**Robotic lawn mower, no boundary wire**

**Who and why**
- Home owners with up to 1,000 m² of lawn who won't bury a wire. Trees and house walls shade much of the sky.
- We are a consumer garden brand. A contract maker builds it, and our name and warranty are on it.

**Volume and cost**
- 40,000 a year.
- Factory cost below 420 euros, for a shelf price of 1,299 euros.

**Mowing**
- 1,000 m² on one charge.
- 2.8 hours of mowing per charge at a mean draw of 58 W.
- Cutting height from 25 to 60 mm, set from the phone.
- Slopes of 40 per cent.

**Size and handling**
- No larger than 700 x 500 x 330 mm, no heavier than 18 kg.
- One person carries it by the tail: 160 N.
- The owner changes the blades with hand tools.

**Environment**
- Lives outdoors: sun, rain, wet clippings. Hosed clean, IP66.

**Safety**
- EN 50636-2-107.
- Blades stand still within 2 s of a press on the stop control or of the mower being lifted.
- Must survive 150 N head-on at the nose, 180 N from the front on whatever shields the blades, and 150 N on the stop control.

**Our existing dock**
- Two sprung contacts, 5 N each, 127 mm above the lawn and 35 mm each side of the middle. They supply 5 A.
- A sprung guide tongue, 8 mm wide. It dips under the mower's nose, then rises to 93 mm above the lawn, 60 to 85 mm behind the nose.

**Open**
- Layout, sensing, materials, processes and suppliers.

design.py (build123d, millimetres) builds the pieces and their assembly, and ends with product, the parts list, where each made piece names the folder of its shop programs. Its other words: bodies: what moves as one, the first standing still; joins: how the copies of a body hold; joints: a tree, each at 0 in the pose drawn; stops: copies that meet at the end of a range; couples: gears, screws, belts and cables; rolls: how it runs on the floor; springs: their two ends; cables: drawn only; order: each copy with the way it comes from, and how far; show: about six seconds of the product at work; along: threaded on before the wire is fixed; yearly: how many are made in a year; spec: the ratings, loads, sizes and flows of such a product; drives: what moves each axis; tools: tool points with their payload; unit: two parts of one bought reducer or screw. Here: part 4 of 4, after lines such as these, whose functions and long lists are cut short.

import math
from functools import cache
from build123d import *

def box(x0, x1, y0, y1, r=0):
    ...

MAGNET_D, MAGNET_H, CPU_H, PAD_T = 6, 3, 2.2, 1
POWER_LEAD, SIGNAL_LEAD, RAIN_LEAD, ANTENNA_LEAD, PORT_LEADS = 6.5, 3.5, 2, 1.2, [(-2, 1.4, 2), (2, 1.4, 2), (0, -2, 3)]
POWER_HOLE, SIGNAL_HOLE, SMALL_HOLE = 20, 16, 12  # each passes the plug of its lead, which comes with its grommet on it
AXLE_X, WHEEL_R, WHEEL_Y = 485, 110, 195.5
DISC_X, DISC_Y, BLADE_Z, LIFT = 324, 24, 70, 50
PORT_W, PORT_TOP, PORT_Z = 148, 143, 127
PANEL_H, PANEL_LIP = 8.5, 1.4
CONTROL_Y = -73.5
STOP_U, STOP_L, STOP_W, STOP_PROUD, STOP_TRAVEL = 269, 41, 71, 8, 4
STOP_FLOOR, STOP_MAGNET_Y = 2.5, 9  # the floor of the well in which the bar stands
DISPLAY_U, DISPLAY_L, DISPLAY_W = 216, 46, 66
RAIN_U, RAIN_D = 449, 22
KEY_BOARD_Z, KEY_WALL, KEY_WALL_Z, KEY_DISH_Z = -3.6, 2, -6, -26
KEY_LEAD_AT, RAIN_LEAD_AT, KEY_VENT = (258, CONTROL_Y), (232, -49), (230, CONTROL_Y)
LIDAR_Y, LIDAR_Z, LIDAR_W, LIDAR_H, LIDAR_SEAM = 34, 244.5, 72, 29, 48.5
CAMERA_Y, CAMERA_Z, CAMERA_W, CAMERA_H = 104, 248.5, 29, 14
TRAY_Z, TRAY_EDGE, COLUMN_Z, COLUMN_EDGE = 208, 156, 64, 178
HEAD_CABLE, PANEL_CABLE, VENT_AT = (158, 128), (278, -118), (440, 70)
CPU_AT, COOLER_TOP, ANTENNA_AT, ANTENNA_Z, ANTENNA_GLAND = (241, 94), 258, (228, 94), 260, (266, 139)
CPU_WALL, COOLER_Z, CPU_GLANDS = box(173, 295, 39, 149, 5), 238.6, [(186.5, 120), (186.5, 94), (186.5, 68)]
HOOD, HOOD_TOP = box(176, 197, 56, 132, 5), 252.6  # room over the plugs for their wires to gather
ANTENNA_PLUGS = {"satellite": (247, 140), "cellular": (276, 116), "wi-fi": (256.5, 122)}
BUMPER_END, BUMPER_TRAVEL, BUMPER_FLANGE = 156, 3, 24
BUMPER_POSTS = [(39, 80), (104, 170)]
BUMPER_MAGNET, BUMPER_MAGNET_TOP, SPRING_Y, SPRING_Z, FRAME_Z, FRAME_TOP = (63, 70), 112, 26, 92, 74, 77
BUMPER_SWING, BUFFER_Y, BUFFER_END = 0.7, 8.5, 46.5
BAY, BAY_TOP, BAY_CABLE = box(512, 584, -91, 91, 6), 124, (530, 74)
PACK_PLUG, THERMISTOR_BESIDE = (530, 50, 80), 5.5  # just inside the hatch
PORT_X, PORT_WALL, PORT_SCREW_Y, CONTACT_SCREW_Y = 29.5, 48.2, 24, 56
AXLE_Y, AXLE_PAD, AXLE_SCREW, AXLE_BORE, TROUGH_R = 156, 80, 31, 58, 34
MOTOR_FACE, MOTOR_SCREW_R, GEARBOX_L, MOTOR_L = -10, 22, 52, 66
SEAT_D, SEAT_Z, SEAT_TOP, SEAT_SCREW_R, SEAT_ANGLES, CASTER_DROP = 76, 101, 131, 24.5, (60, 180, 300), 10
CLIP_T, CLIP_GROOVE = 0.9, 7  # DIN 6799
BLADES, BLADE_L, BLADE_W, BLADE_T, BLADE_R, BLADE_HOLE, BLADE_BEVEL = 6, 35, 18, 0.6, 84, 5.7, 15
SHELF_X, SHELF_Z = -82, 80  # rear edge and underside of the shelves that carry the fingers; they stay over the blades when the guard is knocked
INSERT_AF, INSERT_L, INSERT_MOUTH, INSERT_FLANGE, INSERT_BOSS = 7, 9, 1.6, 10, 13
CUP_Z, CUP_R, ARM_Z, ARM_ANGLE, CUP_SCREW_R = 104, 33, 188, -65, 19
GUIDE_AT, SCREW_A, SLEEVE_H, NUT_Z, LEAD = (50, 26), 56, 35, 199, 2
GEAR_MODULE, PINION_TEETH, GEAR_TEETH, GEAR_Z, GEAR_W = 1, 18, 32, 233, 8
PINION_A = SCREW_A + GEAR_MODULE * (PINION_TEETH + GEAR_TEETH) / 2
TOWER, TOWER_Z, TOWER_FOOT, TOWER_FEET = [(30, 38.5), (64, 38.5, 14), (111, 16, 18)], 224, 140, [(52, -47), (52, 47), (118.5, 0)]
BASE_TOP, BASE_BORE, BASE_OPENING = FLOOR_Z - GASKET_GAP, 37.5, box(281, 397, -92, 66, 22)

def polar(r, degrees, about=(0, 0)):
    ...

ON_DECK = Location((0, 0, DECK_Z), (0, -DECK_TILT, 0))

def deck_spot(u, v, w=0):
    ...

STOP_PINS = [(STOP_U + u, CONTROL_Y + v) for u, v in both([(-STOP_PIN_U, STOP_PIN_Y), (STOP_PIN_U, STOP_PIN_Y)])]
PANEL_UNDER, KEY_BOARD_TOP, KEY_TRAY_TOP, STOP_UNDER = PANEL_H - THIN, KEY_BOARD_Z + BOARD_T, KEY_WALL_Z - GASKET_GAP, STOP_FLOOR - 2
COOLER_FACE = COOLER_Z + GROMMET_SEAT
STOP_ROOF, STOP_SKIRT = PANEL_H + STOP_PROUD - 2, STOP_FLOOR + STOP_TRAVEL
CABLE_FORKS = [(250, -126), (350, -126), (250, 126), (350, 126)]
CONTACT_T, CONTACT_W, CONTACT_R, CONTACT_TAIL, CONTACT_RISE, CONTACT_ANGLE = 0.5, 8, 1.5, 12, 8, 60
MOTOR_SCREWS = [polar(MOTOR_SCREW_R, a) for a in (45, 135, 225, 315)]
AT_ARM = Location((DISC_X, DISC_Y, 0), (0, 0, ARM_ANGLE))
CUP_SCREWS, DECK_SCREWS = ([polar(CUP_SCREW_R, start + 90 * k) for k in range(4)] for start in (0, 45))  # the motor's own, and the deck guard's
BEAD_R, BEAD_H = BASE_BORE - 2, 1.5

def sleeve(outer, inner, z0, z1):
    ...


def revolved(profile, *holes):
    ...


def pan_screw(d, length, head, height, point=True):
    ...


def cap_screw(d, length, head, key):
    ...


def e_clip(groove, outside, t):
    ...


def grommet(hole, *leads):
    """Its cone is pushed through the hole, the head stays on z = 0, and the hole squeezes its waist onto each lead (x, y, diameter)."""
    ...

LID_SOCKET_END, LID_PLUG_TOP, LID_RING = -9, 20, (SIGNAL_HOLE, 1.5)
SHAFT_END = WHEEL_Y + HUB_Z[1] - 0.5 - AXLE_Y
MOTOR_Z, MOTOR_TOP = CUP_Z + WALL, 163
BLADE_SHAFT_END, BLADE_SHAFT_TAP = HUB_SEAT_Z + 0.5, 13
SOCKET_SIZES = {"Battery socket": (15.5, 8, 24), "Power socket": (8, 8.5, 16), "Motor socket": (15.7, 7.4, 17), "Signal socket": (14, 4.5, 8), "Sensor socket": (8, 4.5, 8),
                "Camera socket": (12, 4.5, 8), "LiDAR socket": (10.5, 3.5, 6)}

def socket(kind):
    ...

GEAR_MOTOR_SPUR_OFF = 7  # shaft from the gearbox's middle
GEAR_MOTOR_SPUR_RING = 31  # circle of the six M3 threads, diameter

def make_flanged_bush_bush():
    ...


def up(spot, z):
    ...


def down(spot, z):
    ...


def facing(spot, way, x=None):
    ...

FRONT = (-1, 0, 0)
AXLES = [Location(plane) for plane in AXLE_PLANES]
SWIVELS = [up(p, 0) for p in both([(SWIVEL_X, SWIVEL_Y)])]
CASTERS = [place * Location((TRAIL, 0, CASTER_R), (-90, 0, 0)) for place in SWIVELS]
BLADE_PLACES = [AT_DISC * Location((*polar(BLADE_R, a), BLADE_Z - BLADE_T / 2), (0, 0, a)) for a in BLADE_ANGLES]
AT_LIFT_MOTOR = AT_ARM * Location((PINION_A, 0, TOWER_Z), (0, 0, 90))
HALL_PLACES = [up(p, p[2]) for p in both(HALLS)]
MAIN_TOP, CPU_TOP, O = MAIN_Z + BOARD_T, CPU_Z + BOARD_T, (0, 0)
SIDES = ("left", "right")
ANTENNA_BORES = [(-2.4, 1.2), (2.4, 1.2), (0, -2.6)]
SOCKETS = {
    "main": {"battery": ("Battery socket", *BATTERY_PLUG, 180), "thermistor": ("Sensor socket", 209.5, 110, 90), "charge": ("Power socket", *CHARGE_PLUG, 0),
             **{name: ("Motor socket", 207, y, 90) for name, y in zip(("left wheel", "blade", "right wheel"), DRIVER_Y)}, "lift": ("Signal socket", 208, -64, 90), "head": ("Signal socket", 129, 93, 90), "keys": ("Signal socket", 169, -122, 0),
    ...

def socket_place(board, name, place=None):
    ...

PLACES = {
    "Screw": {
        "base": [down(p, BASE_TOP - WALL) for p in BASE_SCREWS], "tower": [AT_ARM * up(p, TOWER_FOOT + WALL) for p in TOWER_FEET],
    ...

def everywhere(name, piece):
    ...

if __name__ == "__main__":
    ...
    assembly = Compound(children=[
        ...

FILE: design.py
        *everywhere("Small screw", pan_screw(2.9, 9.5, 5.5, 2.4)),  # Small screw
        *everywhere("Sealing washer", sleeve(9, 4.3, 0, 0.8)),  # Sealing washer
        *everywhere("Gearbox screw", cap_screw(4, 20, 7, 3)),  # Gearbox screw
        *everywhere("Cheek screw", pan_screw(2.9, 13, 5.5, 2.4)),  # Cheek screw
        *everywhere("Cooler screw", pan_screw(2.9, 25, 5.5, 2.4)),  # Cooler screw
        *everywhere("Bush", make_flanged_bush_bush()),  # Bush
        *everywhere("Clip", e_clip(CLIP_GROOVE, 14, CLIP_T)),  # Clip
        *everywhere("Magnet", revolved(box(0, MAGNET_D / 2, 0, MAGNET_H))),  # Magnet
        down(BAY_CABLE, BAY_TOP) * grommet(POWER_HOLE, (0, 0, POWER_LEAD), (THERMISTOR_BESIDE, 0, 2)),  # Battery grommet-1
        facing((PORT_WALL, 0, PORT_Z), FRONT, (0, 1, 0)) * grommet(SIGNAL_HOLE, *((y, -z, d) for y, z, d in PORT_LEADS)),  # Port grommet-1
        *everywhere("Signal grommet", grommet(SIGNAL_HOLE, (0, 0, SIGNAL_LEAD))),  # Signal grommet
        ON_DECK * down(RAIN_LEAD_AT, KEY_DISH_Z) * grommet(SMALL_HOLE, (0, 0, RAIN_LEAD)),  # Rain grommet-1
        up(ANTENNA_GLAND, COOLER_FACE) * grommet(SMALL_HOLE, *((*p, ANTENNA_LEAD) for p in ANTENNA_BORES)),  # Antenna grommet-1
        *everywhere("Battery socket", socket("Battery socket")),  # Battery socket
        *everywhere("Power socket", socket("Power socket")),  # Power socket
        *everywhere("Motor socket", socket("Motor socket")),  # Motor socket
        *everywhere("Signal socket", socket("Signal socket")),  # Signal socket
        *everywhere("Sensor socket", socket("Sensor socket")),  # Sensor socket
        *everywhere("Camera socket", socket("Camera socket")),  # Camera socket
        *everywhere("LiDAR socket", socket("LiDAR socket")),  # LiDAR socket
    ])


# ======== Product
def named(name, *jobs):
    """The names of the copies that do these jobs."""
    listed = [job for job, group in PLACES[name].items() for _ in group]
    return [f"{name}-{k}" for k, job in enumerate(listed, 1) if job in jobs]


def numbers(name, count):
    return [f"{name}-{k}" for k in range(1, count + 1)]


def nth(k, *names):
    return [f"{name}-{k}" for name in names]


def sockets_on(board):
    return [copy for kind in SOCKET_SIZES for copy in named(kind, board)]


def made(material, finish, **more):
    return {"material": material, "finish": finish, **more}


def bought(name, material, finish, grams, **more):
    return {"bought": name, "material": material, "finish": finish, "grams": grams, **more}


def tapped(d, pitch, spots, z0, z1):
    return [{"male": False, "d": d, "pitch": pitch, "from": [*p, z0], "to": [*p, z1]} for p in spots]


def put(copies, way, travel=40, **more):
    return {"put": [copies] if isinstance(copies, str) else copies, "from": list(way), "travel": travel, **more}


def group(name, first, *steps):
    return {"group": name, "steps": [{"put": [first] if isinstance(first, str) else first}, *steps]}


def point(place, spot=(0, 0, 0)):
    return [round(v, 3) for v in (place * Location(spot)).position]


def way(place, sign=1):
    return [round(sign * v, 5) for v in place.z_axis.direction]


def plug(board, name, place=None):
    """Where a lead leaves its plug, and the way it leaves."""
    at = socket_place(board, name, place)
    return point(at, (0, 0, SOCKET_SIZES[SOCKETS[board][name][0]][2])), way(at)


def cable(d, finish, start, end, *between, bodies=()):
    """A lead from one (point, way out) to another through the points between; bodies names those that aren't on the frame."""
    spots = [Vector(*p) for p in (start[0], *between, end[0])]
    ways = [Vector(*start[1]), *((b - p).normalized() + (p - a).normalized() for a, p, b in zip(spots, spots[1:], spots[2:])), -Vector(*end[1])]
    on = [*bodies, *["frame"] * len(spots)]
    return {"d": d, "finish": finish, "through": [[body, [round(v, 2) for v in p], [round(v, 3) for v in w.normalized()]] for body, p, w in zip(on, spots, ways)]}


UP, DOWN, BACK, LEFT, RIGHT = (0, 0, 1), (0, 0, -1), (1, 0, 0), (0, -1, 0), (0, 1, 0)
DECK_UP, DECK_DOWN = way(ON_DECK), way(ON_DECK, -1)
GREY, DARK, BLACK, ORANGE = "#555d68 plastic", "#3a3b3d plastic", "#232425 plastic", "#ff6a1e plastic"
WHEEL_DRIVE = "brushless planetary gear motor with 56 mm gearbox, 21.6 V 45 W, 0.056 V s/rad, 1.3 ohm, 51:1, 60 rpm, 5 N m, Hall sensors"
BLADE_DRIVE = "brushless motor 56 mm, 21.6 V 100 W, 2800 rpm, 0.055 V s/rad, 0.4 ohm, two ball bearings, lip seal, Hall sensors, 8 shaft with 2 x 2 key and M4 end"
LIFT_DRIVE = "gear motor 37 mm, 24 V, 200 rpm, 0.18 N m, encoder"
LEAD_SET = "lead screw Tr8 x 2 with machined ends and flanged bronze nut"
LIDAR, CAMERA = "solid-state LiDAR, 12 V 6 W, 70 m, sealed", "colour camera 140 degrees, 5 V 1 W, sealed"

MADE = {
    "Tub": made("PC-ABS", DARK), "Lid": made("PC-ABS", DARK), "Lid seal": made("silicone", "grey rubber"), "Shell": made("ASA", GREY), "Handle grip": made("ASA", DARK),
    "Side strip": made("ASA", ORANGE), "Rear cover": made("ASA", GREY), "Top panel": made("PC", "#343638 plastic"), "Stop bar": made("ASA", "#e8323c plastic"),
    "Stop spring": made("stainless steel 304", "stainless steel"), "Keypad": made("silicone", "#2a2b2d rubber"), "Lamp lens": made("PC", "#8d9296 plastic"), "Key board": made("FR4", "green"),
    "Key tray": made("PC-ABS", DARK), "Key gasket": made("foam", "black foam"), "Bellows ring": made("acetal (POM)", BLACK),
    "Pedestal": made("ASA", "#ff8438 plastic"), "Head housing": made("ASA", ORANGE), "Head cap": made("PC", "#d4d6d9 paint"), "Edge guard": made("PP", "#444b55 plastic"),
    "Computing board": made("FR4", "green"), "Cooler": made("aluminium A380", "aluminium"), "Cooler gasket": made("foam", "black foam"), "Bumper": made("PP", ORANGE), "Bumper frame": made("PA6-GF30", BLACK),
    "Bumper spring": made("stainless steel 304", "stainless steel"), "Dock guide": made("PC-ABS", DARK), "Charging port": made("ASA", "#4c535d plastic"), "Contact": made("phosphor bronze", "nickel"),
    "Battery pad": made("foam", "black foam"), "Hatch gasket": made("foam", "black foam"), "Battery hatch": made("PC-ABS", "#47484a plastic"), "Sink gasket": made("foam", "black foam"),
    "Heat sink": made("aluminium A380", "#404143 paint"), "Main board": made("FR4", "green"), "Hall board": made("FR4", "green"), "Axle housing": made("PA6-GF30", DARK),
    "Wheel hub": made("sintered stainless steel", "stainless steel"), "Wheel": made("PA6-GF30", "#0c0c0d plastic"), "Tyre": made("TPU", ORANGE), "Wheel cover": made("ASA", "#424345 plastic"),
    "Wheel cap": made("PP", "#48494b plastic"), "Caster seat": made("PA6-GF30", DARK), "Caster rod": made("stainless steel 304", "stainless steel"), "Caster core": made("PA6-GF30", BLACK),
    "Caster tyre": made("TPU", BLACK), "Caster cheek": made("PP", DARK), "Caster shield": made("PP", DARK), "Base gasket": made("foam", "black foam"), "Cutter base": made("PA6-GF30", DARK),
    "Lift tower": made("PA6-GF30", BLACK), "Lift gear": made("acetal (POM)", "white plastic"), "Lift pinion": made("acetal (POM)", "white plastic"), "Motor cup": made("PA6-GF30", BLACK),
    "Bellows": made("rubber EPDM", "black rubber"), "Deck guard": made("PA6-GF30", "#47484a plastic"), "Disc hub": made("aluminium 6061-T6", "#4a4b4d anodised aluminium"),
    "Blade disc": made("PA6-GF30", "#505153 plastic"), "Blade": made("stainless steel 420", "stainless steel"), "Guard plate": made("PP-GF30", "#58595b plastic"),
    "Blade screw": made("stainless steel 304", "stainless steel", threads=[{"male": True, "d": 4, "pitch": 0.7, "from": [0, 0, -0.7], "to": [0, 0, -8]}])}

BOUGHT = {
    "Wheel gearbox": bought(WHEEL_DRIVE, "steel", "steel", 680, threads=tapped(4, 0.7, MOTOR_SCREWS, MOTOR_FACE, MOTOR_FACE - 10)), "Wheel motor": bought(WHEEL_DRIVE, "steel and copper", "black paint", 480),
    "Wheel shaft": bought(WHEEL_DRIVE, "stainless steel 420", "steel", 45, threads=tapped(6, 1, [O], SHAFT_END, SHAFT_END - 16)),
    "Blade motor": bought(BLADE_DRIVE, "steel and copper", "zinc steel", 620, threads=tapped(4, 0.7, CUP_SCREWS + DECK_SCREWS, MOTOR_Z, MOTOR_Z + 8)),
    "Blade motor shaft": bought(BLADE_DRIVE, "stainless steel 420", "steel", 26, threads=tapped(4, 0.7, [O], BLADE_SHAFT_END, BLADE_SHAFT_END + BLADE_SHAFT_TAP)),
    "Lift motor": bought(LIFT_DRIVE, "steel", "zinc steel", 165, threads=tapped(3, 0.5, [polar(GEAR_MOTOR_SPUR_RING / 2, a, (0, -GEAR_MOTOR_SPUR_OFF)) for a in range(30, 390, 60)], 0, -3)),
    "Lift motor shaft": bought(LIFT_DRIVE, "steel", "steel", 7), "Lead screw": bought(LEAD_SET, "stainless steel 304", "stainless steel", 32), "Lead nut": bought(LEAD_SET, "bronze", "bronze", 13),
    "Guide rod": bought("ground stainless shaft 8 h7 x 101", "stainless steel 420", "steel", 39), "Bush": bought("flanged plain bush 8 E10 x 10 x 10, flange 15, plastic", "filled pa6 with solid lubricant", "dark grey plastic", 0.55),
    "Battery": bought("lithium-ion pack 6S3P of 18650 cells, 21.6 V 10.5 Ah, with protection board, fuse and thermistor", "lithium-ion cells", "#2458b8 plastic", 1350),
    "LiDAR": bought(LIDAR, "aluminium", "#161718 paint", 230), "Receiver lens": bought(LIDAR, "glass", "#14507a plastic", 2), "Emitter lens": bought(LIDAR, "glass", "#14507a plastic", 0.5),
    "Camera": bought(CAMERA, "aluminium", "#161718 paint", 45), "Camera lens": bought(CAMERA, "glass", "#5d6168 plastic", 0.3),
    "Antenna": bought("dual-band RTK satellite antenna with Wi-Fi and cellular elements, three leads with U.FL plugs, 3.3 V, sealed", "ceramic", "#d9cfb8 plastic", 130),
    "Processor": bought("navigation processor module with memory and regulators, BGA 23 x 23, 5 V 4 W", "silicon", "steel", 4), "Processor pad": bought("thermal pad 21 x 21 x 1, 5 W/mK", "thermal gap pad silicone", "#8fb4d0 rubber", 1.2),
    "Driver pad": bought("thermal pad 10 x 14 x 1, 5 W/mK", "thermal gap pad silicone", "#8fb4d0 rubber", 0.4), "Display": bought("2.4 inch colour display with cover glass, 3.3 V 0.3 W", "glass", "#101214 plastic", 24),
    "Rain sensor": bought("two-electrode rain sensor, 3.3 V", "stainless steel and plastic", "#2b2c2e plastic", 5), "Dock sensor": bought("infrared docking sensor, 3.3 V 0.1 W, sealed", "PC", "#1a1b1c plastic", 9),
    "Vent": bought("snap-in pressure vent with ePTFE membrane, 12 mm hole", "PA6", "black plastic", 1.5),
    **{f"{place} grommet": bought(f"push-in sealing grommet with a barbed cone, EPDM, {hole} mm hole, supplied on {leads}", "rubber", "black rubber", round(hole ** 2 / 120, 1))
       for place, hole, leads in (("Battery", POWER_HOLE, "a 6.5 and a 2 mm lead"), ("Port", SIGNAL_HOLE, "three leads"), ("Signal", SIGNAL_HOLE, "a 3.5 mm lead"), ("Rain", SMALL_HOLE, "a 2 mm lead"), ("Antenna", SMALL_HOLE, "three 1.2 mm leads"))},
    "Lid socket": bought("keyed snap-in panel socket, 6 poles, 2 A, IP67, 16 mm hole, on its lead", "PA6", "black plastic", 4),
    "Lid plug": bought("keyed push-lock plug, 6 poles, 2 A, IP67, moulded on its lead", "PA6", "black plastic", 3),
    "Caster collar": bought("thrust washer 8.1 x 16 x 2, stainless", "stainless steel 304", "stainless steel", 2.4),
    "Hub washer": bought("large washer ISO 7093 M4, stainless", "stainless steel 304", "stainless steel", 0.8), "Stop washer": bought("large washer ISO 7093 M3, stainless", "stainless steel 304", "stainless steel", 0.35),
    "Battery socket": bought("XT60 socket and plug, 2 poles, 30 A", "PA6", "yellow plastic", 7),
    "Lip seal": bought("rotary shaft seal 12 x 22 x 7, type AS, nbr", "rubber", "black rubber", 4.1),
    "Wheel washer": bought("large washer ISO 7093 M6, stainless", "stainless steel 304", "stainless steel", 2.8), "Bumper washer": bought("mudguard washer 4.3 x 15 x 1, stainless", "stainless steel 304", "stainless steel", 1.3),
    "Power socket": bought("JST VH socket and plug, 2 poles, 10 A", "PA6", "white plastic", 1.5), "Motor socket": bought("Micro-Fit 3.0 socket and plug, 8 poles, 8.5 A", "PA6", "black plastic", 3),

    "Signal socket": bought("JST PH socket and plug, 6 poles, 2 A", "PA6", "white plastic", 0.7), "Sensor socket": bought("JST PH socket and plug, 3 poles, 2 A", "PA6", "white plastic", 0.4),
    "Camera socket": bought("JST PH socket and plug, 5 poles, 2 A", "PA6", "white plastic", 0.6), "LiDAR socket": bought("JST ZH socket and plug, 6 poles, 1 A", "PA6", "white plastic", 0.4),
    **{f"{name} bearing {ring}": bought(f"sealed ball bearing {size}-2RS", "bearing steel 100Cr6", "steel", round(grams * share, 1))
       for name, size, grams in (("Axle", 6001, 21), ("Caster", 608, 12), ("Screw", 626, 8)) for ring, share in (("inner", 0.3), ("outer", 0.7))},
    **{name: {"bought": size, "finish": "stainless steel"} for name, size in {
        "Screw": "TAPPING 4.2x13", "Long screw": "TAPPING 4.2x19", "Small screw": "TAPPING 2.9x9.5", "Cheek screw": "TAPPING 2.9x13", "Cooler screw": "TAPPING 2.9x25", "Wheel screw": "ISO4762 M6x16",
        "Gearbox screw": "ISO4762 M4x20", "Blade motor screw": "ISO4762 M4x10", "Deck screw": "ISO4762 M4x12", "Lift motor screw": "ISO7045 M3x6", "Disc screw": "ISO7045 M4x10", "Hub screw": "ISO4762 M4x12", "Clip": "DIN6799 7", "Gear clip": "DIN6799 5"}.items()},
    "Axle O-ring": {"bought": "ORING 60x2"}, "Motor O-ring": {"bought": "ORING 48x1.5"}, "Socket O-ring": {"bought": "ORING 16x1.5"}, "Sealing washer": {"bought": "NYLON M4"}, "Cooler washer": {"bought": "NYLON M3"}, "Magnet": {"bought": "MAGNET 6x3"},
    "Blade insert": bought("flanged hexagon press-in insert M4 x 10, 7 across flats, brass, counterbored", "brass", "brass", 2.8, threads=tapped(4, 0.7, [O], -INSERT_MOUTH, -INSERT_L - 1))}

BODIES = {"frame": ["Tub-1"]}
JOINS, JOINTS = [], []
AXLE_STEPS, CASTER_STEPS, WHEEL_STEPS = [], [], []
for k, side in enumerate(SIDES, 1):
    out, inward, pair = way(AXLES[k - 1]), way(AXLES[k - 1], -1), (2 * k - 1, 2 * k)
    clips, bushes, magnet = named("Clip", side), named("Bush", side), named("Magnet", side)
    rings = [nth(n, "Caster bearing inner", "Caster bearing outer") for n in pair]
    BODIES[f"{side} wheel"] = nth(k, "Wheel shaft", "Axle bearing inner", "Wheel hub", "Wheel", "Tyre", "Wheel cover", "Wheel cap", "Wheel washer", "Wheel screw") + named("Small screw", f"{side} cover")
    BODIES[f"{side} swivel"] = [*nth(k, "Caster rod", "Caster collar"), rings[0][0], rings[1][0], *clips, *magnet]
    BODIES[f"{side} caster"] = nth(k, "Caster core", "Caster tyre", "Caster cheek", "Caster shield") + [rings[0][1], rings[1][1]] + named("Cheek screw", side)
    JOINS += [[*nth(k, "Tyre", "Wheel"), "overmould"], [*nth(k, "Wheel cap", "Wheel"), "snap"], [*nth(k, "Axle bearing inner", "Wheel shaft"), "press"], [*nth(k, "Axle bearing outer", "Axle housing"), "press"],
              [*nth(k, "Lip seal", "Axle housing"), "press"], [*nth(k, "Caster tyre", "Caster core"), "overmould"], [magnet[0], f"Caster rod-{k}", "glue"], [*nth(k, "Caster collar", "Caster rod"), "weld"],
              *([ring[1], f"Caster core-{k}", "press"] for ring in rings), *([bush, f"Caster seat-{k}", "press"] for bush in bushes), *([clip, f"Caster rod-{k}", "snap"] for clip in clips)]
    JOINTS += [{"name": f"{side} wheel", "type": "hinge", "on": "frame", "moves": f"{side} wheel", "at": point(AXLES[k - 1]), "axis": RIGHT},
               {"name": f"{side} swivel", "type": "turn-slide", "on": "frame", "moves": f"{side} swivel", "at": point(SWIVELS[k - 1], (0, 0, SEAT_TOP - 15)), "axis": UP, "range": [-CASTER_DROP, 0], "lifted": True, "holds_by": "load"},
               {"name": f"{side} caster", "type": "hinge", "on": f"{side} swivel", "moves": f"{side} caster", "at": point(CASTERS[k - 1]), "axis": RIGHT}]
    AXLE_STEPS += [group(f"{side} drive", f"Axle housing-{k}", put(nth(k, "Axle bearing inner", "Axle bearing outer"), inward),
                         put(nth(k, "Wheel gearbox", "Wheel motor", "Wheel shaft"), inward, 70), put(named("Sealing washer", side), out), put(named("Gearbox screw", side), out),
                         put(f"Lip seal-{k}", out, 50), put(f"Axle O-ring-{k}", inward, 140)),
                   put(f"@{side} drive", out, 150), put(named("Screw", f"{side} axle"), out)]
    CASTER_STEPS += [group(f"{side} caster wheel", f"Caster core-{k}", put(f"Caster tyre-{k}", RIGHT, 50), put(rings[0], LEFT), put(rings[1], RIGHT)),
                     group(f"{side} caster seat", f"Caster seat-{k}", put(bushes[0], DOWN), put(bushes[1], UP)),
                     group(f"{side} caster", f"Caster rod-{k}", put(f"Caster collar-{k}", UP, 60), put(f"Caster shield-{k}", LEFT, 60), put(clips[2], FRONT, 50), put(f"@{side} caster wheel", LEFT, 60), put(clips[1], FRONT, 8, path=[[-9, 0, 0], [0, -30, 0]]),
                           put(f"Caster cheek-{k}", LEFT), put(named("Cheek screw", side), RIGHT, 60), put(f"@{side} caster seat", UP, 70), put(clips[0], FRONT, 30), put(magnet, UP)),
                     put(f"@{side} caster", DOWN, 80)]
    WHEEL_STEPS += [group(f"{side} wheel", f"Wheel-{k}", put(f"Tyre-{k}", inward, 60), put(f"Wheel cover-{k}", out), put(named("Small screw", f"{side} cover"), inward, 60)),
                    put(f"Wheel hub-{k}", out, 60), put(f"@{side} wheel", out, 80), put(f"Wheel washer-{k}", out), put(f"Wheel screw-{k}", out), put(f"Wheel cap-{k}", out)]

BODIES |= {
    "deck": ["Motor cup-1", "Motor O-ring-1", "Blade motor-1", "Deck guard-1", "Lead nut-1", *numbers("Blade motor screw", 4), *numbers("Deck screw", 4), *named("Small screw", "nut"), *named("Bush", "cup top", "cup bottom")],
    "disc": ["Blade motor shaft-1", "Disc hub-1", "Hub washer-1", "Hub screw-1", "Blade disc-1", "Guard plate-1", *named("Disc screw", "hub", "plate"), *named("Blade insert", "blades", "plate"), *numbers("Blade screw", BLADES)],
    **{f"blade {k}": [f"Blade-{k}"] for k in range(1, BLADES + 1)},
    "lead screw": ["Lead screw-1", "Lift gear-1", "Gear clip-1", *numbers("Screw bearing inner", 2)], "pinion": ["Lift motor shaft-1", "Lift pinion-1"],
    "bumper": ["Bumper-1", "Bumper frame-1", *named("Magnet", "bumper")], "stop bar": ["Stop bar-1", *named("Magnet", "stop"), *numbers("Stop washer", len(STOP_PINS)), *named("Small screw", "stop")]}
COOLER_GROMMETS, TRAY_GROMMETS = [*named("Signal grommet", "cooler"), "Antenna grommet-1"], [*named("Signal grommet", "tray"), "Rain grommet-1"]
BOARD_COPIES = {"main": "Main board-1", "computing": "Computing board-1", "key": "Key board-1", **{f"hall {k}": f"Hall board-{k}" for k in range(1, 5)}}
JOINS += [
    *([copy, BOARD_COPIES[board], "solder"] for board in BOARD_COPIES for copy in sockets_on(board)), ["Processor-1", "Computing board-1", "solder"],
    *([copy, "Top panel-1", "glue"] for copy in ("Display-1", "Lamp lens-1", "Rain sensor-1")), ["Vent-1", "Lid-1", "snap"], ["Bumper-1", "Bumper frame-1", "snap"],
    *([copy, "Battery hatch-1", "glue"] for copy in ("Battery pad-1", "Hatch gasket-1")), ["Sink gasket-1", "Tub-1", "glue"], ["Base gasket-1", "Cutter base-1", "glue"],
    *([copy, "Cooler-1", "glue"] for copy in nth(1, "Processor pad", "Cooler gasket")), *([copy, "Cooler-1", "snap"] for copy in COOLER_GROMMETS), *([copy, "Heat sink-1", "glue"] for copy in numbers("Driver pad", 3)),
    *([copy, "Tub-1", "snap"] for copy in nth(1, "Battery grommet", "Port grommet")), *([copy, "Key tray-1", "snap"] for copy in TRAY_GROMMETS), ["Key gasket-1", "Key tray-1", "glue"],
    [*named("Vent", "tray"), "Key tray-1", "snap"], [*named("Vent", "cooler"), "Cooler-1", "snap"],
    *([copy, "Lid-1", "snap"] for copy in numbers("Lid socket", 2)), *([*nth(k, "Lid plug", "Lid socket"), "snap"] for k in (1, 2)), ["Bellows ring-1", "Bellows-1", "press"],
    *([copy, "Bumper frame-1", "glue"] for copy in named("Magnet", "bumper")), *([copy, "Stop bar-1", "glue"] for copy in named("Magnet", "stop")),
    *([copy, "Cutter base-1", "press"] for copy in numbers("Guide rod", 2)), ["Screw bearing outer-2", "Lift tower-1", "press"], ["Bellows-1", "Cutter base-1", "snap"],
    *([copy, "Lead screw-1", "press"] for copy in ("Lift gear-1", *numbers("Screw bearing inner", 2))), ["Lift pinion-1", "Lift motor shaft-1", "press"], ["Gear clip-1", "Lead screw-1", "snap"],
    *([copy, "Motor cup-1", "press"] for copy in named("Bush", "cup top", "cup bottom")),
    *([copy, "Blade disc-1", "press"] for copy in named("Blade insert", "blades", "plate"))]
JOINTS += [
    {"name": "height", "type": "slide", "on": "frame", "moves": "deck", "at": point(AT_ARM, (GUIDE_AT[0], 0, ARM_Z)), "axis": UP, "range": [-LIFT, 0]},
    {"name": "disc", "type": "hinge", "on": "deck", "moves": "disc", "at": [DISC_X, DISC_Y, MOTOR_Z], "axis": UP},
    *({"name": f"blade {k}", "type": "hinge", "on": "disc", "moves": f"blade {k}", "at": point(place), "axis": UP} for k, place in enumerate(BLADE_PLACES, 1)),
    {"name": "lead screw", "type": "hinge", "on": "frame", "moves": "lead screw", "at": point(AT_ARM, (SCREW_A, 0, ARM_Z)), "axis": UP},
    {"name": "pinion", "type": "hinge", "on": "frame", "moves": "pinion", "at": point(AT_ARM, (PINION_A, 0, TOWER_Z)), "axis": UP},
    {"name": "bumper", "type": "turn-slide", "on": "frame", "moves": "bumper", "at": [BUMPER_POSTS[0][0], 0, FRAME_Z], "axis": BACK, "about": UP,
     "range": {"slide": [0, BUMPER_TRAVEL], "turn": [-BUMPER_SWING, BUMPER_SWING]}, "after": {"bumper.slide": 1}},
    {"name": "stop bar", "type": "slide", "on": "frame", "moves": "stop bar", "at": deck_spot(STOP_U, CONTROL_Y, PANEL_UNDER), "axis": DECK_UP, "range": [-STOP_TRAVEL, 0]}]


def populated(board, side):
    """A board with its sockets, built aside."""
    return group(board, BOARD_COPIES[board], put(sockets_on(board) + (["Processor-1"] if board == "computing" else []), side, 25))


ORDER = [
    {"put": ["Tub-1"]}, put("Battery grommet-1", DOWN, 70), put("Port grommet-1", FRONT),
    group("carriage", "Motor cup-1", put(named("Bush", "cup top"), UP), put(named("Bush", "cup bottom"), DOWN), put("Lead nut-1", UP), put(named("Small screw", "nut"), UP),
          put("Motor O-ring-1", UP, 120), put(["Blade motor-1", "Blade motor shaft-1"], UP, 140), put(numbers("Blade motor screw", 4), DOWN)),
    # the lead screw is pressed into its bearings while both its ends are free for the anvil
    group("tower", "Lift tower-1", put(nth(2, "Screw bearing inner", "Screw bearing outer"), DOWN, 90), put("Lead screw-1", DOWN, 110), put(["Lift motor-1", "Lift motor shaft-1"], DOWN, 100), put(numbers("Lift motor screw", 3), UP),
          put("@carriage", DOWN, 110), put(nth(1, "Screw bearing inner", "Screw bearing outer"), DOWN)),
    group("cutter", "Cutter base-1", put("Bellows-1", DOWN), put("Bellows ring-1", UP), put(numbers("Guide rod", 2), UP), put("@tower", UP, 190),
          put(named("Screw", "tower"), UP, 100), put("Lift pinion-1", UP), put("Lift gear-1", UP), put("Gear clip-1", (*polar(-1, ARM_ANGLE), 0)), put("Base gasket-1", UP, 120)),
    put("@cutter", DOWN, 180), put(named("Screw", "base"), DOWN, 80), *AXLE_STEPS,
    put("Sink gasket-1", UP, 80), put("Heat sink-1", UP, 90), put(numbers("Driver pad", 3), UP, 70), populated("main", UP), put("@main", UP, 80), put(named("Long screw", "main") + named("Screw", "main"), UP, 80),
    *(populated(f"hall {k}", UP) for k in range(1, 5)), *(put(f"@hall {k}", UP, 80) for k in range(1, 5)), put(named("Small screw", "halls"), UP, 80),
    populated("computing", UP), group("cooler", "Cooler-1", put(nth(1, "Processor pad", "Cooler gasket"), DOWN), put(COOLER_GROMMETS + named("Vent", "cooler"), UP)),
    group("head", "Pedestal-1", put("Head housing-1", UP, 70), {"put": ["LiDAR-1", "Receiver lens-1", *numbers("Emitter lens", 2)], "path": [[8, 0, 0], [0, 0, 70]]}, {"put": ["Camera-1", "Camera lens-1"], "path": [[8, 0, 0], [0, 0, 70]]},
          put(named("Small screw", "optics"), UP, 70), put("@computing", UP, 70), put("@cooler", UP, 70), put(numbers("Cooler washer", 4), UP, 70), put(named("Cooler screw", "cooler"), UP, 70),
          put("Antenna-1", UP), put(named("Small screw", "antenna"), UP), put("Head cap-1", UP), put(named("Screw", "cap"), DOWN, 80)),
    *(group(f"socket {k}", f"Lid socket-{k}", put(f"Socket O-ring-{k}", DOWN)) for k in (1, 2)), group("lid", "Lid-1", put("@socket 1", UP), put("@socket 2", UP), put("Vent-1", UP)),
    put("Lid seal-1", UP, 80), put("@lid", UP, 190), put(named("Screw", "lid"), DOWN, 130),
    # the lid, the head and the shell are each plugged in while they hang over their places, on a service loop
    put("Lid plug-1", UP), put("@head", UP, 200), put(named("Screw", "head"), UP, 100),
    put("Dock guide-1", DOWN), put(named("Screw", "guide"), DOWN), *CASTER_STEPS, put(named("Screw", "seat fronts"), DOWN, 110),
    {"put": named("Screw", "seat rears"), "path": [[0, 0, -17.5], [55, 0, 0], [0, 0, -90]]},
    group("port", "Charging port-1", put(numbers("Contact", 2), FRONT), put(named("Small screw", "contacts"), FRONT)), put("@port", FRONT), put("Dock sensor-1", FRONT), put(named("Long screw", "port"), FRONT),
    group("bumper", "Bumper frame-1", put(named("Magnet", "bumper"), UP), put("Bumper-1", FRONT, 170)),
    put(numbers("Bumper spring", 2), FRONT), put("@bumper", DOWN, 120), put(numbers("Bumper washer", 4), DOWN), put(named("Screw", "bumper"), DOWN),
    populated("key", DECK_DOWN), group("stop bar", "Stop bar-1", put(named("Magnet", "stop"), DECK_DOWN)),
    group("tray", "Key tray-1", put("Key gasket-1", DECK_UP), put(TRAY_GROMMETS + named("Vent", "tray"), DECK_DOWN)),
    group("panel", "Top panel-1", put(["Display-1", "Rain sensor-1"], DECK_UP), put(["Lamp lens-1", "Keypad-1"], DECK_DOWN), put(numbers("Stop spring", len(STOP_PINS)), DECK_UP), put("@stop bar", DECK_UP),
          put(numbers("Stop washer", len(STOP_PINS)), DECK_DOWN), put(named("Small screw", "stop"), DECK_DOWN), put("@key", DECK_DOWN), put(named("Small screw", "keys"), DECK_DOWN),
          put("@tray", DECK_DOWN), put(named("Small screw", "tray"), DECK_DOWN)),
    group("shell", "Shell-1", put("@panel", DECK_UP), put(named("Small screw", "panel"), DECK_DOWN), put("Side strip-1", LEFT), put(named("Small screw", "strip"), RIGHT), put("Handle grip-1", DOWN), put(named("Screw", "grip"), DOWN)),
    put("Lid plug-2", UP), put("@shell", UP, 240), put(named("Screw", "shell"), DOWN, 180), put("Edge guard-1", RIGHT, 50), put(named("Small screw", "guard"), DOWN),
    put("Rear cover-1", BACK, 160), put(named("Screw", "feet"), DOWN), put(named("Long screw", "ears"), DOWN, 120), *WHEEL_STEPS,
    put("Deck guard-1", DOWN, 70), put(numbers("Deck screw", 4), DOWN, 60), put("Disc hub-1", DOWN, 60), put("Hub washer-1", DOWN, 60), put("Hub screw-1", DOWN, 60),
    group("disc", "Blade disc-1", put(named("Blade insert", "blades", "plate"), UP), put(numbers("Blade", BLADES), DOWN), put(numbers("Blade screw", BLADES), DOWN), put("Guard plate-1", DOWN), put(named("Disc screw", "plate"), DOWN)),
    put("@disc", DOWN, 50), put(named("Disc screw", "hub"), DOWN),
    put("Battery-1", DOWN, 80), group("hatch", "Battery hatch-1", put(["Battery pad-1", "Hatch gasket-1"], UP)), put("@hatch", DOWN), put(named("Screw", "hatch"), DOWN)]


def on_deck(*spots):
    return [deck_spot(*p) for p in spots]


def through_forks(side, z):
    (x0, y), (x1, _) = (p for p in CABLE_FORKS if p[1] * side > 0)
    return [(x1 + (x0 - x1) * k / 4, y, z) for k in range(5)]


def through_port(y, z, d):
    return [(PORT_WALL + step, y, PORT_Z + z) for step in (-4, -2, 5, 8)]


def over_lid(spot):
    return (*spot, TRAY_Z + LID_PLUG_TOP), UP


def under_lid(spot):
    return (*spot, TRAY_Z + LID_SOCKET_END), DOWN


def through_hood(spot):
    return [(*spot, HOOD_TOP + step) for step in (6, 2, -5)]


def through_tray(spot):
    return on_deck(*((*spot, KEY_DISH_Z + step) for step in (-2.5, 5)))


def charge_lead(side, finish):
    spot, leaves = plug("main", "charge")
    return cable(2, finish, ((PORT_X + 10.5, side * 62.75, PORT_Z + CONTACT_W / 2), UP), ((spot[0] + 2 * side, *spot[1:]), leaves), (39, side * 52, 139.5), (38, side * 16, 137.5),
                 (38.5, side * 7, 132), *through_port(*PORT_LEADS[side > 0]), (88, 16 + 2 * side, 146), (126, 62 + 2 * side, 176), (142 + 2 * side, 116, 166))


def antenna_lead(name, bore, y, *inside):
    """From the antenna's rear edge, down through the cooler, to its socket."""
    u, v = ANTENNA_GLAND[0] + bore[0], ANTENNA_GLAND[1] + bore[1]
    return cable(ANTENNA_LEAD, "grey rubber", ((ANTENNA_AT[0] + 34, y, ANTENNA_Z + 1), BACK), ((*ANTENNA_PLUGS[name], CPU_TOP + 2), (*(Vector(inside[-1][:2]) - Vector(ANTENNA_PLUGS[name])).normalized(),)),
                 (274 - bore[0], y + 7, 262), (u + 3, v - 6, 259), *((u, v, COOLER_FACE + step) for step in (8, 2, -5)), *inside)


# Supply: battery 21.6 V (25.2 V full), by an XT60 plug (30 A) and a 20 A fuse; all drives at their peaks and the head draw 16.5 A together.
# Main switch: two P-FETs, which the power key or the dock turns on and the controller holds on; off, nothing draws on the pack.
# Charging: up to 5 A through the two contacts, two diodes, a switch and a shunt; the controller reads the dock, the current and the pack's thermistor.
#   A resistor round that switch lets the dock start the controller on a flat pack, and a bleeder keeps the contacts dead off the dock.
# Motor rail 21.6 V, 17 A, behind the main switch. Each brushless motor has a driver of 8 A, and hangs on relays: at rest they take it off its driver and short it.
#   left and right wheel: 2.2 A rated, 4.5 A peak, limited to 5 A; shorted, they let the mower creep at 0.05 m/s on 24 degrees; phases and Hall sensors in one lead
#   blade: 3.8 A rated, 6.4 A peak (19.6 V at 2800 rpm), limited to 7 A; shorted through two 0.22 ohm resistors, it stands in 1.6 s; one lead with a loop for the 50 of lift
#   lift: an H-bridge limited to 0.5 A, with the encoder's two channels in the same lead; it finds its zero against the upper stop
# Stop circuit: two latches feed the relays and wake the drivers, and only the controller sets them, after a key is pressed.
#   The stop bar (two magnets, two sensors), a fault of its sensors or lead, or the watchdog clears both: all drives are cut and braked, with or without supply.
#   Both casters down by 5 for 0.2 s clear the blade's latch only; one caster may hang, and the controller reads each.
# 12 V 2 A from a step-down converter that the controller switches: head harness (with serial link) by the lid's socket to the computing board,
#   which feeds LiDAR 12 V, camera and processor 5 V, cellular modem 3.8 V, and Wi-Fi module, RTK receiver and antenna 3.3 V.
# 5 V 0.5 A from a second converter: the motors' Hall sensors and the 3.3 V regulator.
# 3.3 V 0.4 A: controller, four Hall boards (two bumper, two lift), docking sensor, and by the key harness the keys, stop sensors, lamp, sounder, display and rain sensor.
HARNESS, MOTOR_END = "black rubber", AXLE_Y + MOTOR_FACE - GEARBOX_L - MOTOR_L
CABLES = [
    cable(POWER_LEAD, "red rubber", (PACK_PLUG, RIGHT), plug("main", "battery"), (*BAY_CABLE, 104), (*BAY_CABLE, BAY_TOP - 6), (*BAY_CABLE, BAY_TOP + 5), (*BAY_CABLE, 135), (506, 88, 162), (430, 118, 156), *through_forks(1, 144.5), (232, 125, 156), (216, 123, 178)),
    # the thermistor's pair is tied along the battery's lead
    cable(2, HARNESS, ((PACK_PLUG[0] + THERMISTOR_BESIDE, *PACK_PLUG[1:]), RIGHT), plug("main", "thermistor"), *((BAY_CABLE[0] + THERMISTOR_BESIDE, BAY_CABLE[1], z) for z in (104, BAY_TOP - 6, BAY_TOP + 5, 136)),
          (508.5, 87, 166.5), (430, 118, 161), *through_forks(1, 149.3)[:3], (262, 119, 151), (232, 114, 155), (216, 112, 153)),
    cable(5, HARNESS, ((AXLE_X - 8, -MOTOR_END, 112), RIGHT), plug("main", "left wheel"), (470, -8, 134), (456, -30, 152), (424, -98, 152), (388, -124, 142), *through_forks(-1, 138), (224, -104, 152), (211, -56, 170)),
    cable(5, HARNESS, ((AXLE_X - 8, MOTOR_END, 112), LEFT), plug("main", "right wheel"), (470, 8, 134), (456, 30, 152), (420, 96, 146), (386, 122, 138.5), *through_forks(1, 138), (226, 110, 144), (211, 92, 169)),
    cable(5, HARNESS, ((DISC_X, DISC_Y, MOTOR_TOP), UP), plug("main", "blade"), (298, DISC_Y, 197), (232, 21, 174), bodies=("deck", "deck")),
    cable(3, HARNESS, (point(AT_LIFT_MOTOR, (0, -18, -62.3)), DOWN), plug("main", "lift"), (358, -69, 140), (343, -76, 135.5), (322, -79, 137.5), (280, -80, 148), (224, -68, 156)),
    charge_lead(-1, HARNESS), charge_lead(1, "red rubber"),
    cable(3, HARNESS, ((PORT_X, 0, PORT_Z - 2), BACK), plug("main", "dock"), *through_port(*PORT_LEADS[2]), (92, -2, 142), (119, -4, 152)),
    *(cable(3, HARNESS, plug("hall", "main", place), plug("main", name), *route) for place, name, route in zip(HALL_PLACES, ("left bumper", "right bumper", "left lift", "right lift"), (
        [(80, -64, 146), (116, -52, 154)], [(80, 68, 146), (116, 57, 154)], [(119, -103, 180), (129, -100, 164)], [(119, 109, 180), (129, 114, 164)]))),
    # the lid's two leads, each with a loop that lets the lid stand 150 over the tub
    cable(SIGNAL_LEAD, HARNESS, plug("main", "head"), under_lid(HEAD_CABLE), (136, 84, 162), (152, 40, 186), (174, 18, 188), (190, 44, 188), (176, 96, 184), (162, 120, 182)),
    cable(SIGNAL_LEAD, HARNESS, plug("main", "keys"), under_lid(PANEL_CABLE), (166, -112, 160), (152, -76, 178), (172, -48, 184), (220, -70, 186), (264, -110, 181)),
    # the head's lead has 150 to spare in a loop under the cap, the key box's 260 in a loop on the lid
    cable(SIGNAL_LEAD, HARNESS, over_lid(HEAD_CABLE), plug("computing", "main"), (*HEAD_CABLE, 236), (162, 160, 256), (196, 184, 260), (238, 182, 264), (240, 160, 272), (198, 148, 274), (188, 130, 270), *through_hood(CPU_GLANDS[0])),
    cable(SIGNAL_LEAD, HARNESS, over_lid(PANEL_CABLE), plug("key", "main"), (266, -119, 240), (254, -123, 226), (240, -123, 215), (220, -121, 211), (185, -117, 210.5), (150, -112, 210.5), (128, -88, 210.5), (150, -62, 210.5), (220, -72, 210.5), (248, -73.5, 210.3), *through_tray(KEY_LEAD_AT)),
    cable(SIGNAL_LEAD, HARNESS, ((158, LIDAR_Y - 6, 254), BACK), plug("computing", "lidar"), (176, 26, 260), (184, 42, 272), (186, 58, 270), *through_hood(CPU_GLANDS[2])),
    cable(SIGNAL_LEAD, HARNESS, ((143, CAMERA_Y, 256), BACK), plug("computing", "camera"), (160, 101, 265), (176, 96, 270), *through_hood(CPU_GLANDS[1])),
    antenna_lead("satellite", ANTENNA_BORES[0], 110, (258, 140, 231)), antenna_lead("cellular", ANTENNA_BORES[1], 102, (274, 132, 232)), antenna_lead("wi-fi", ANTENNA_BORES[2], 106, (263, 130, 233)),
    cable(0.6, "#c8842a plastic", (deck_spot(DISPLAY_U, CONTROL_Y, PANEL_H - 3.7), DECK_DOWN), plug("key", "display"), *on_deck((217, CONTROL_Y, -3), (218, -76, -14), (224, -90, -19))),
    cable(RAIN_LEAD, HARNESS, (deck_spot(RAIN_U - 6.1, 0, 3), way(ON_DECK * Location((0, 0, 0), (0, -90, 0)))), plug("key", "rain"),
          *on_deck((345, -6, 3), (308, -18, 3), (288, -24, -3), (274, -28, -22), (254, -38, -35), (238, -47, -35)), *through_tray(RAIN_LEAD_AT))]

product = {
    "name": "Robotic lawn mower with LiDAR head",
    "yearly": 40000,
    "pieces": {**{name: {"folder": name.lower().replace(" ", "_"), **words} for name, words in MADE.items()}, **BOUGHT},
    "bodies": BODIES,
    "joins": JOINS,
    "joints": JOINTS,
    "stops": [{"joint": "height", "at": -LIFT, "between": [named("Bush", "cup bottom")[0], "Cutter base-1"]}, {"joint": "height", "at": 0, "between": [named("Bush", "cup top")[0], "Lift tower-1"]},
              {"joint": "stop bar", "at": -STOP_TRAVEL, "between": ["Stop bar-1", "Top panel-1"]}, {"joint": "stop bar", "at": 0, "between": ["Stop washer-1", "Top panel-1"]},
              *({"joint": "bumper.slide", "at": at, "between": ["Bumper frame-1", "Tub-1"]} for at in (0, BUMPER_TRAVEL))],
    "couples": [{"follows": "lead screw", "drive": "height", "ratio": -360 / LEAD, "between": ["Lead screw-1", "Lead nut-1"], "unit": True},
                {"follows": "pinion", "drive": "lead screw", "ratio": -GEAR_TEETH / PINION_TEETH, "between": ["Lift pinion-1", "Lift gear-1"]}],
    "drives": [*({"joint": f"{side} wheel", "by": nth(k, "Wheel gearbox", "Wheel shaft"), "rated": 5, "peak": 10, "speed": 360} for k, side in enumerate(SIDES, 1)),
               {"joint": "disc", "by": ["Blade motor-1", "Blade motor shaft-1"], "rated": 0.2, "peak": 0.34, "speed": 16800},
               {"joint": "height", "by": ["Lift motor-1", "Lift motor shaft-1"], "rated": 200, "peak": 400, "speed": 3.3}],
    "tools": [{"on": "Blade disc-1", "at": [DISC_X, DISC_Y, BLADE_Z], "payload_kg": 0}],
    "springs": [*({"copy": f"Bumper spring-{k}", "from": ["bumper", [23.5, y, SPRING_Z]], "to": ["frame", [49, y, SPRING_Z]]} for k, y in enumerate((-SPRING_Y, SPRING_Y), 1)),
                *({"copy": f"Stop spring-{k}", "from": ["frame", deck_spot(*p, STOP_FLOOR)], "to": ["stop bar", deck_spot(*p, STOP_ROOF)]} for k, p in enumerate(STOP_PINS, 1)),
                {"copy": "Bellows-1", "from": ["deck", [DISC_X, DISC_Y, CUP_Z]], "to": ["frame", [DISC_X, DISC_Y, BASE_TOP + BEAD_H]]}],
    "rolls": {"along": FRONT, "wheels": [[f"{side} {kind}", f"{tyre}-{k}"] for kind, tyre in (("wheel", "Tyre"), ("caster", "Caster tyre")) for k, side in enumerate(SIDES, 1)]},
    "cables": CABLES,
    "order": ORDER,
    "show": [{"move": {"height": -40, "disc": 720}, "seconds": 1.5}, {"move": {"roll": 500, "disc": 3600}, "seconds": 2.5, "steady": True}, {"move": {"bumper.slide": BUMPER_TRAVEL}, "seconds": 0.3},
             {"move": {"roll": 300, "bumper.slide": 0, "disc": 4320}, "seconds": 1}, {"move": {"height": 0, "stop bar": -STOP_TRAVEL}, "seconds": 1}],
    "spec": {"size": [624, 445, 295], "grams": 16050, "volts": 21.6, "watts": 58, "ip": 66, "run_hours": 2.8,
             "loads": [{"on": "Handle grip-1", "newtons": 160, "way": UP}, {"on": "Bumper-1", "newtons": 150, "way": BACK, "at": [0, 0, 86]}, {"joint": "left wheel", "newton_metres": 10},
                       {"on": "Deck guard-1", "newtons": 180, "way": BACK, "at": [DISC_X - 105, DISC_Y + 95, SHELF_Z + 1]}, {"on": "Stop bar-1", "newtons": 150, "way": DECK_DOWN}]}}
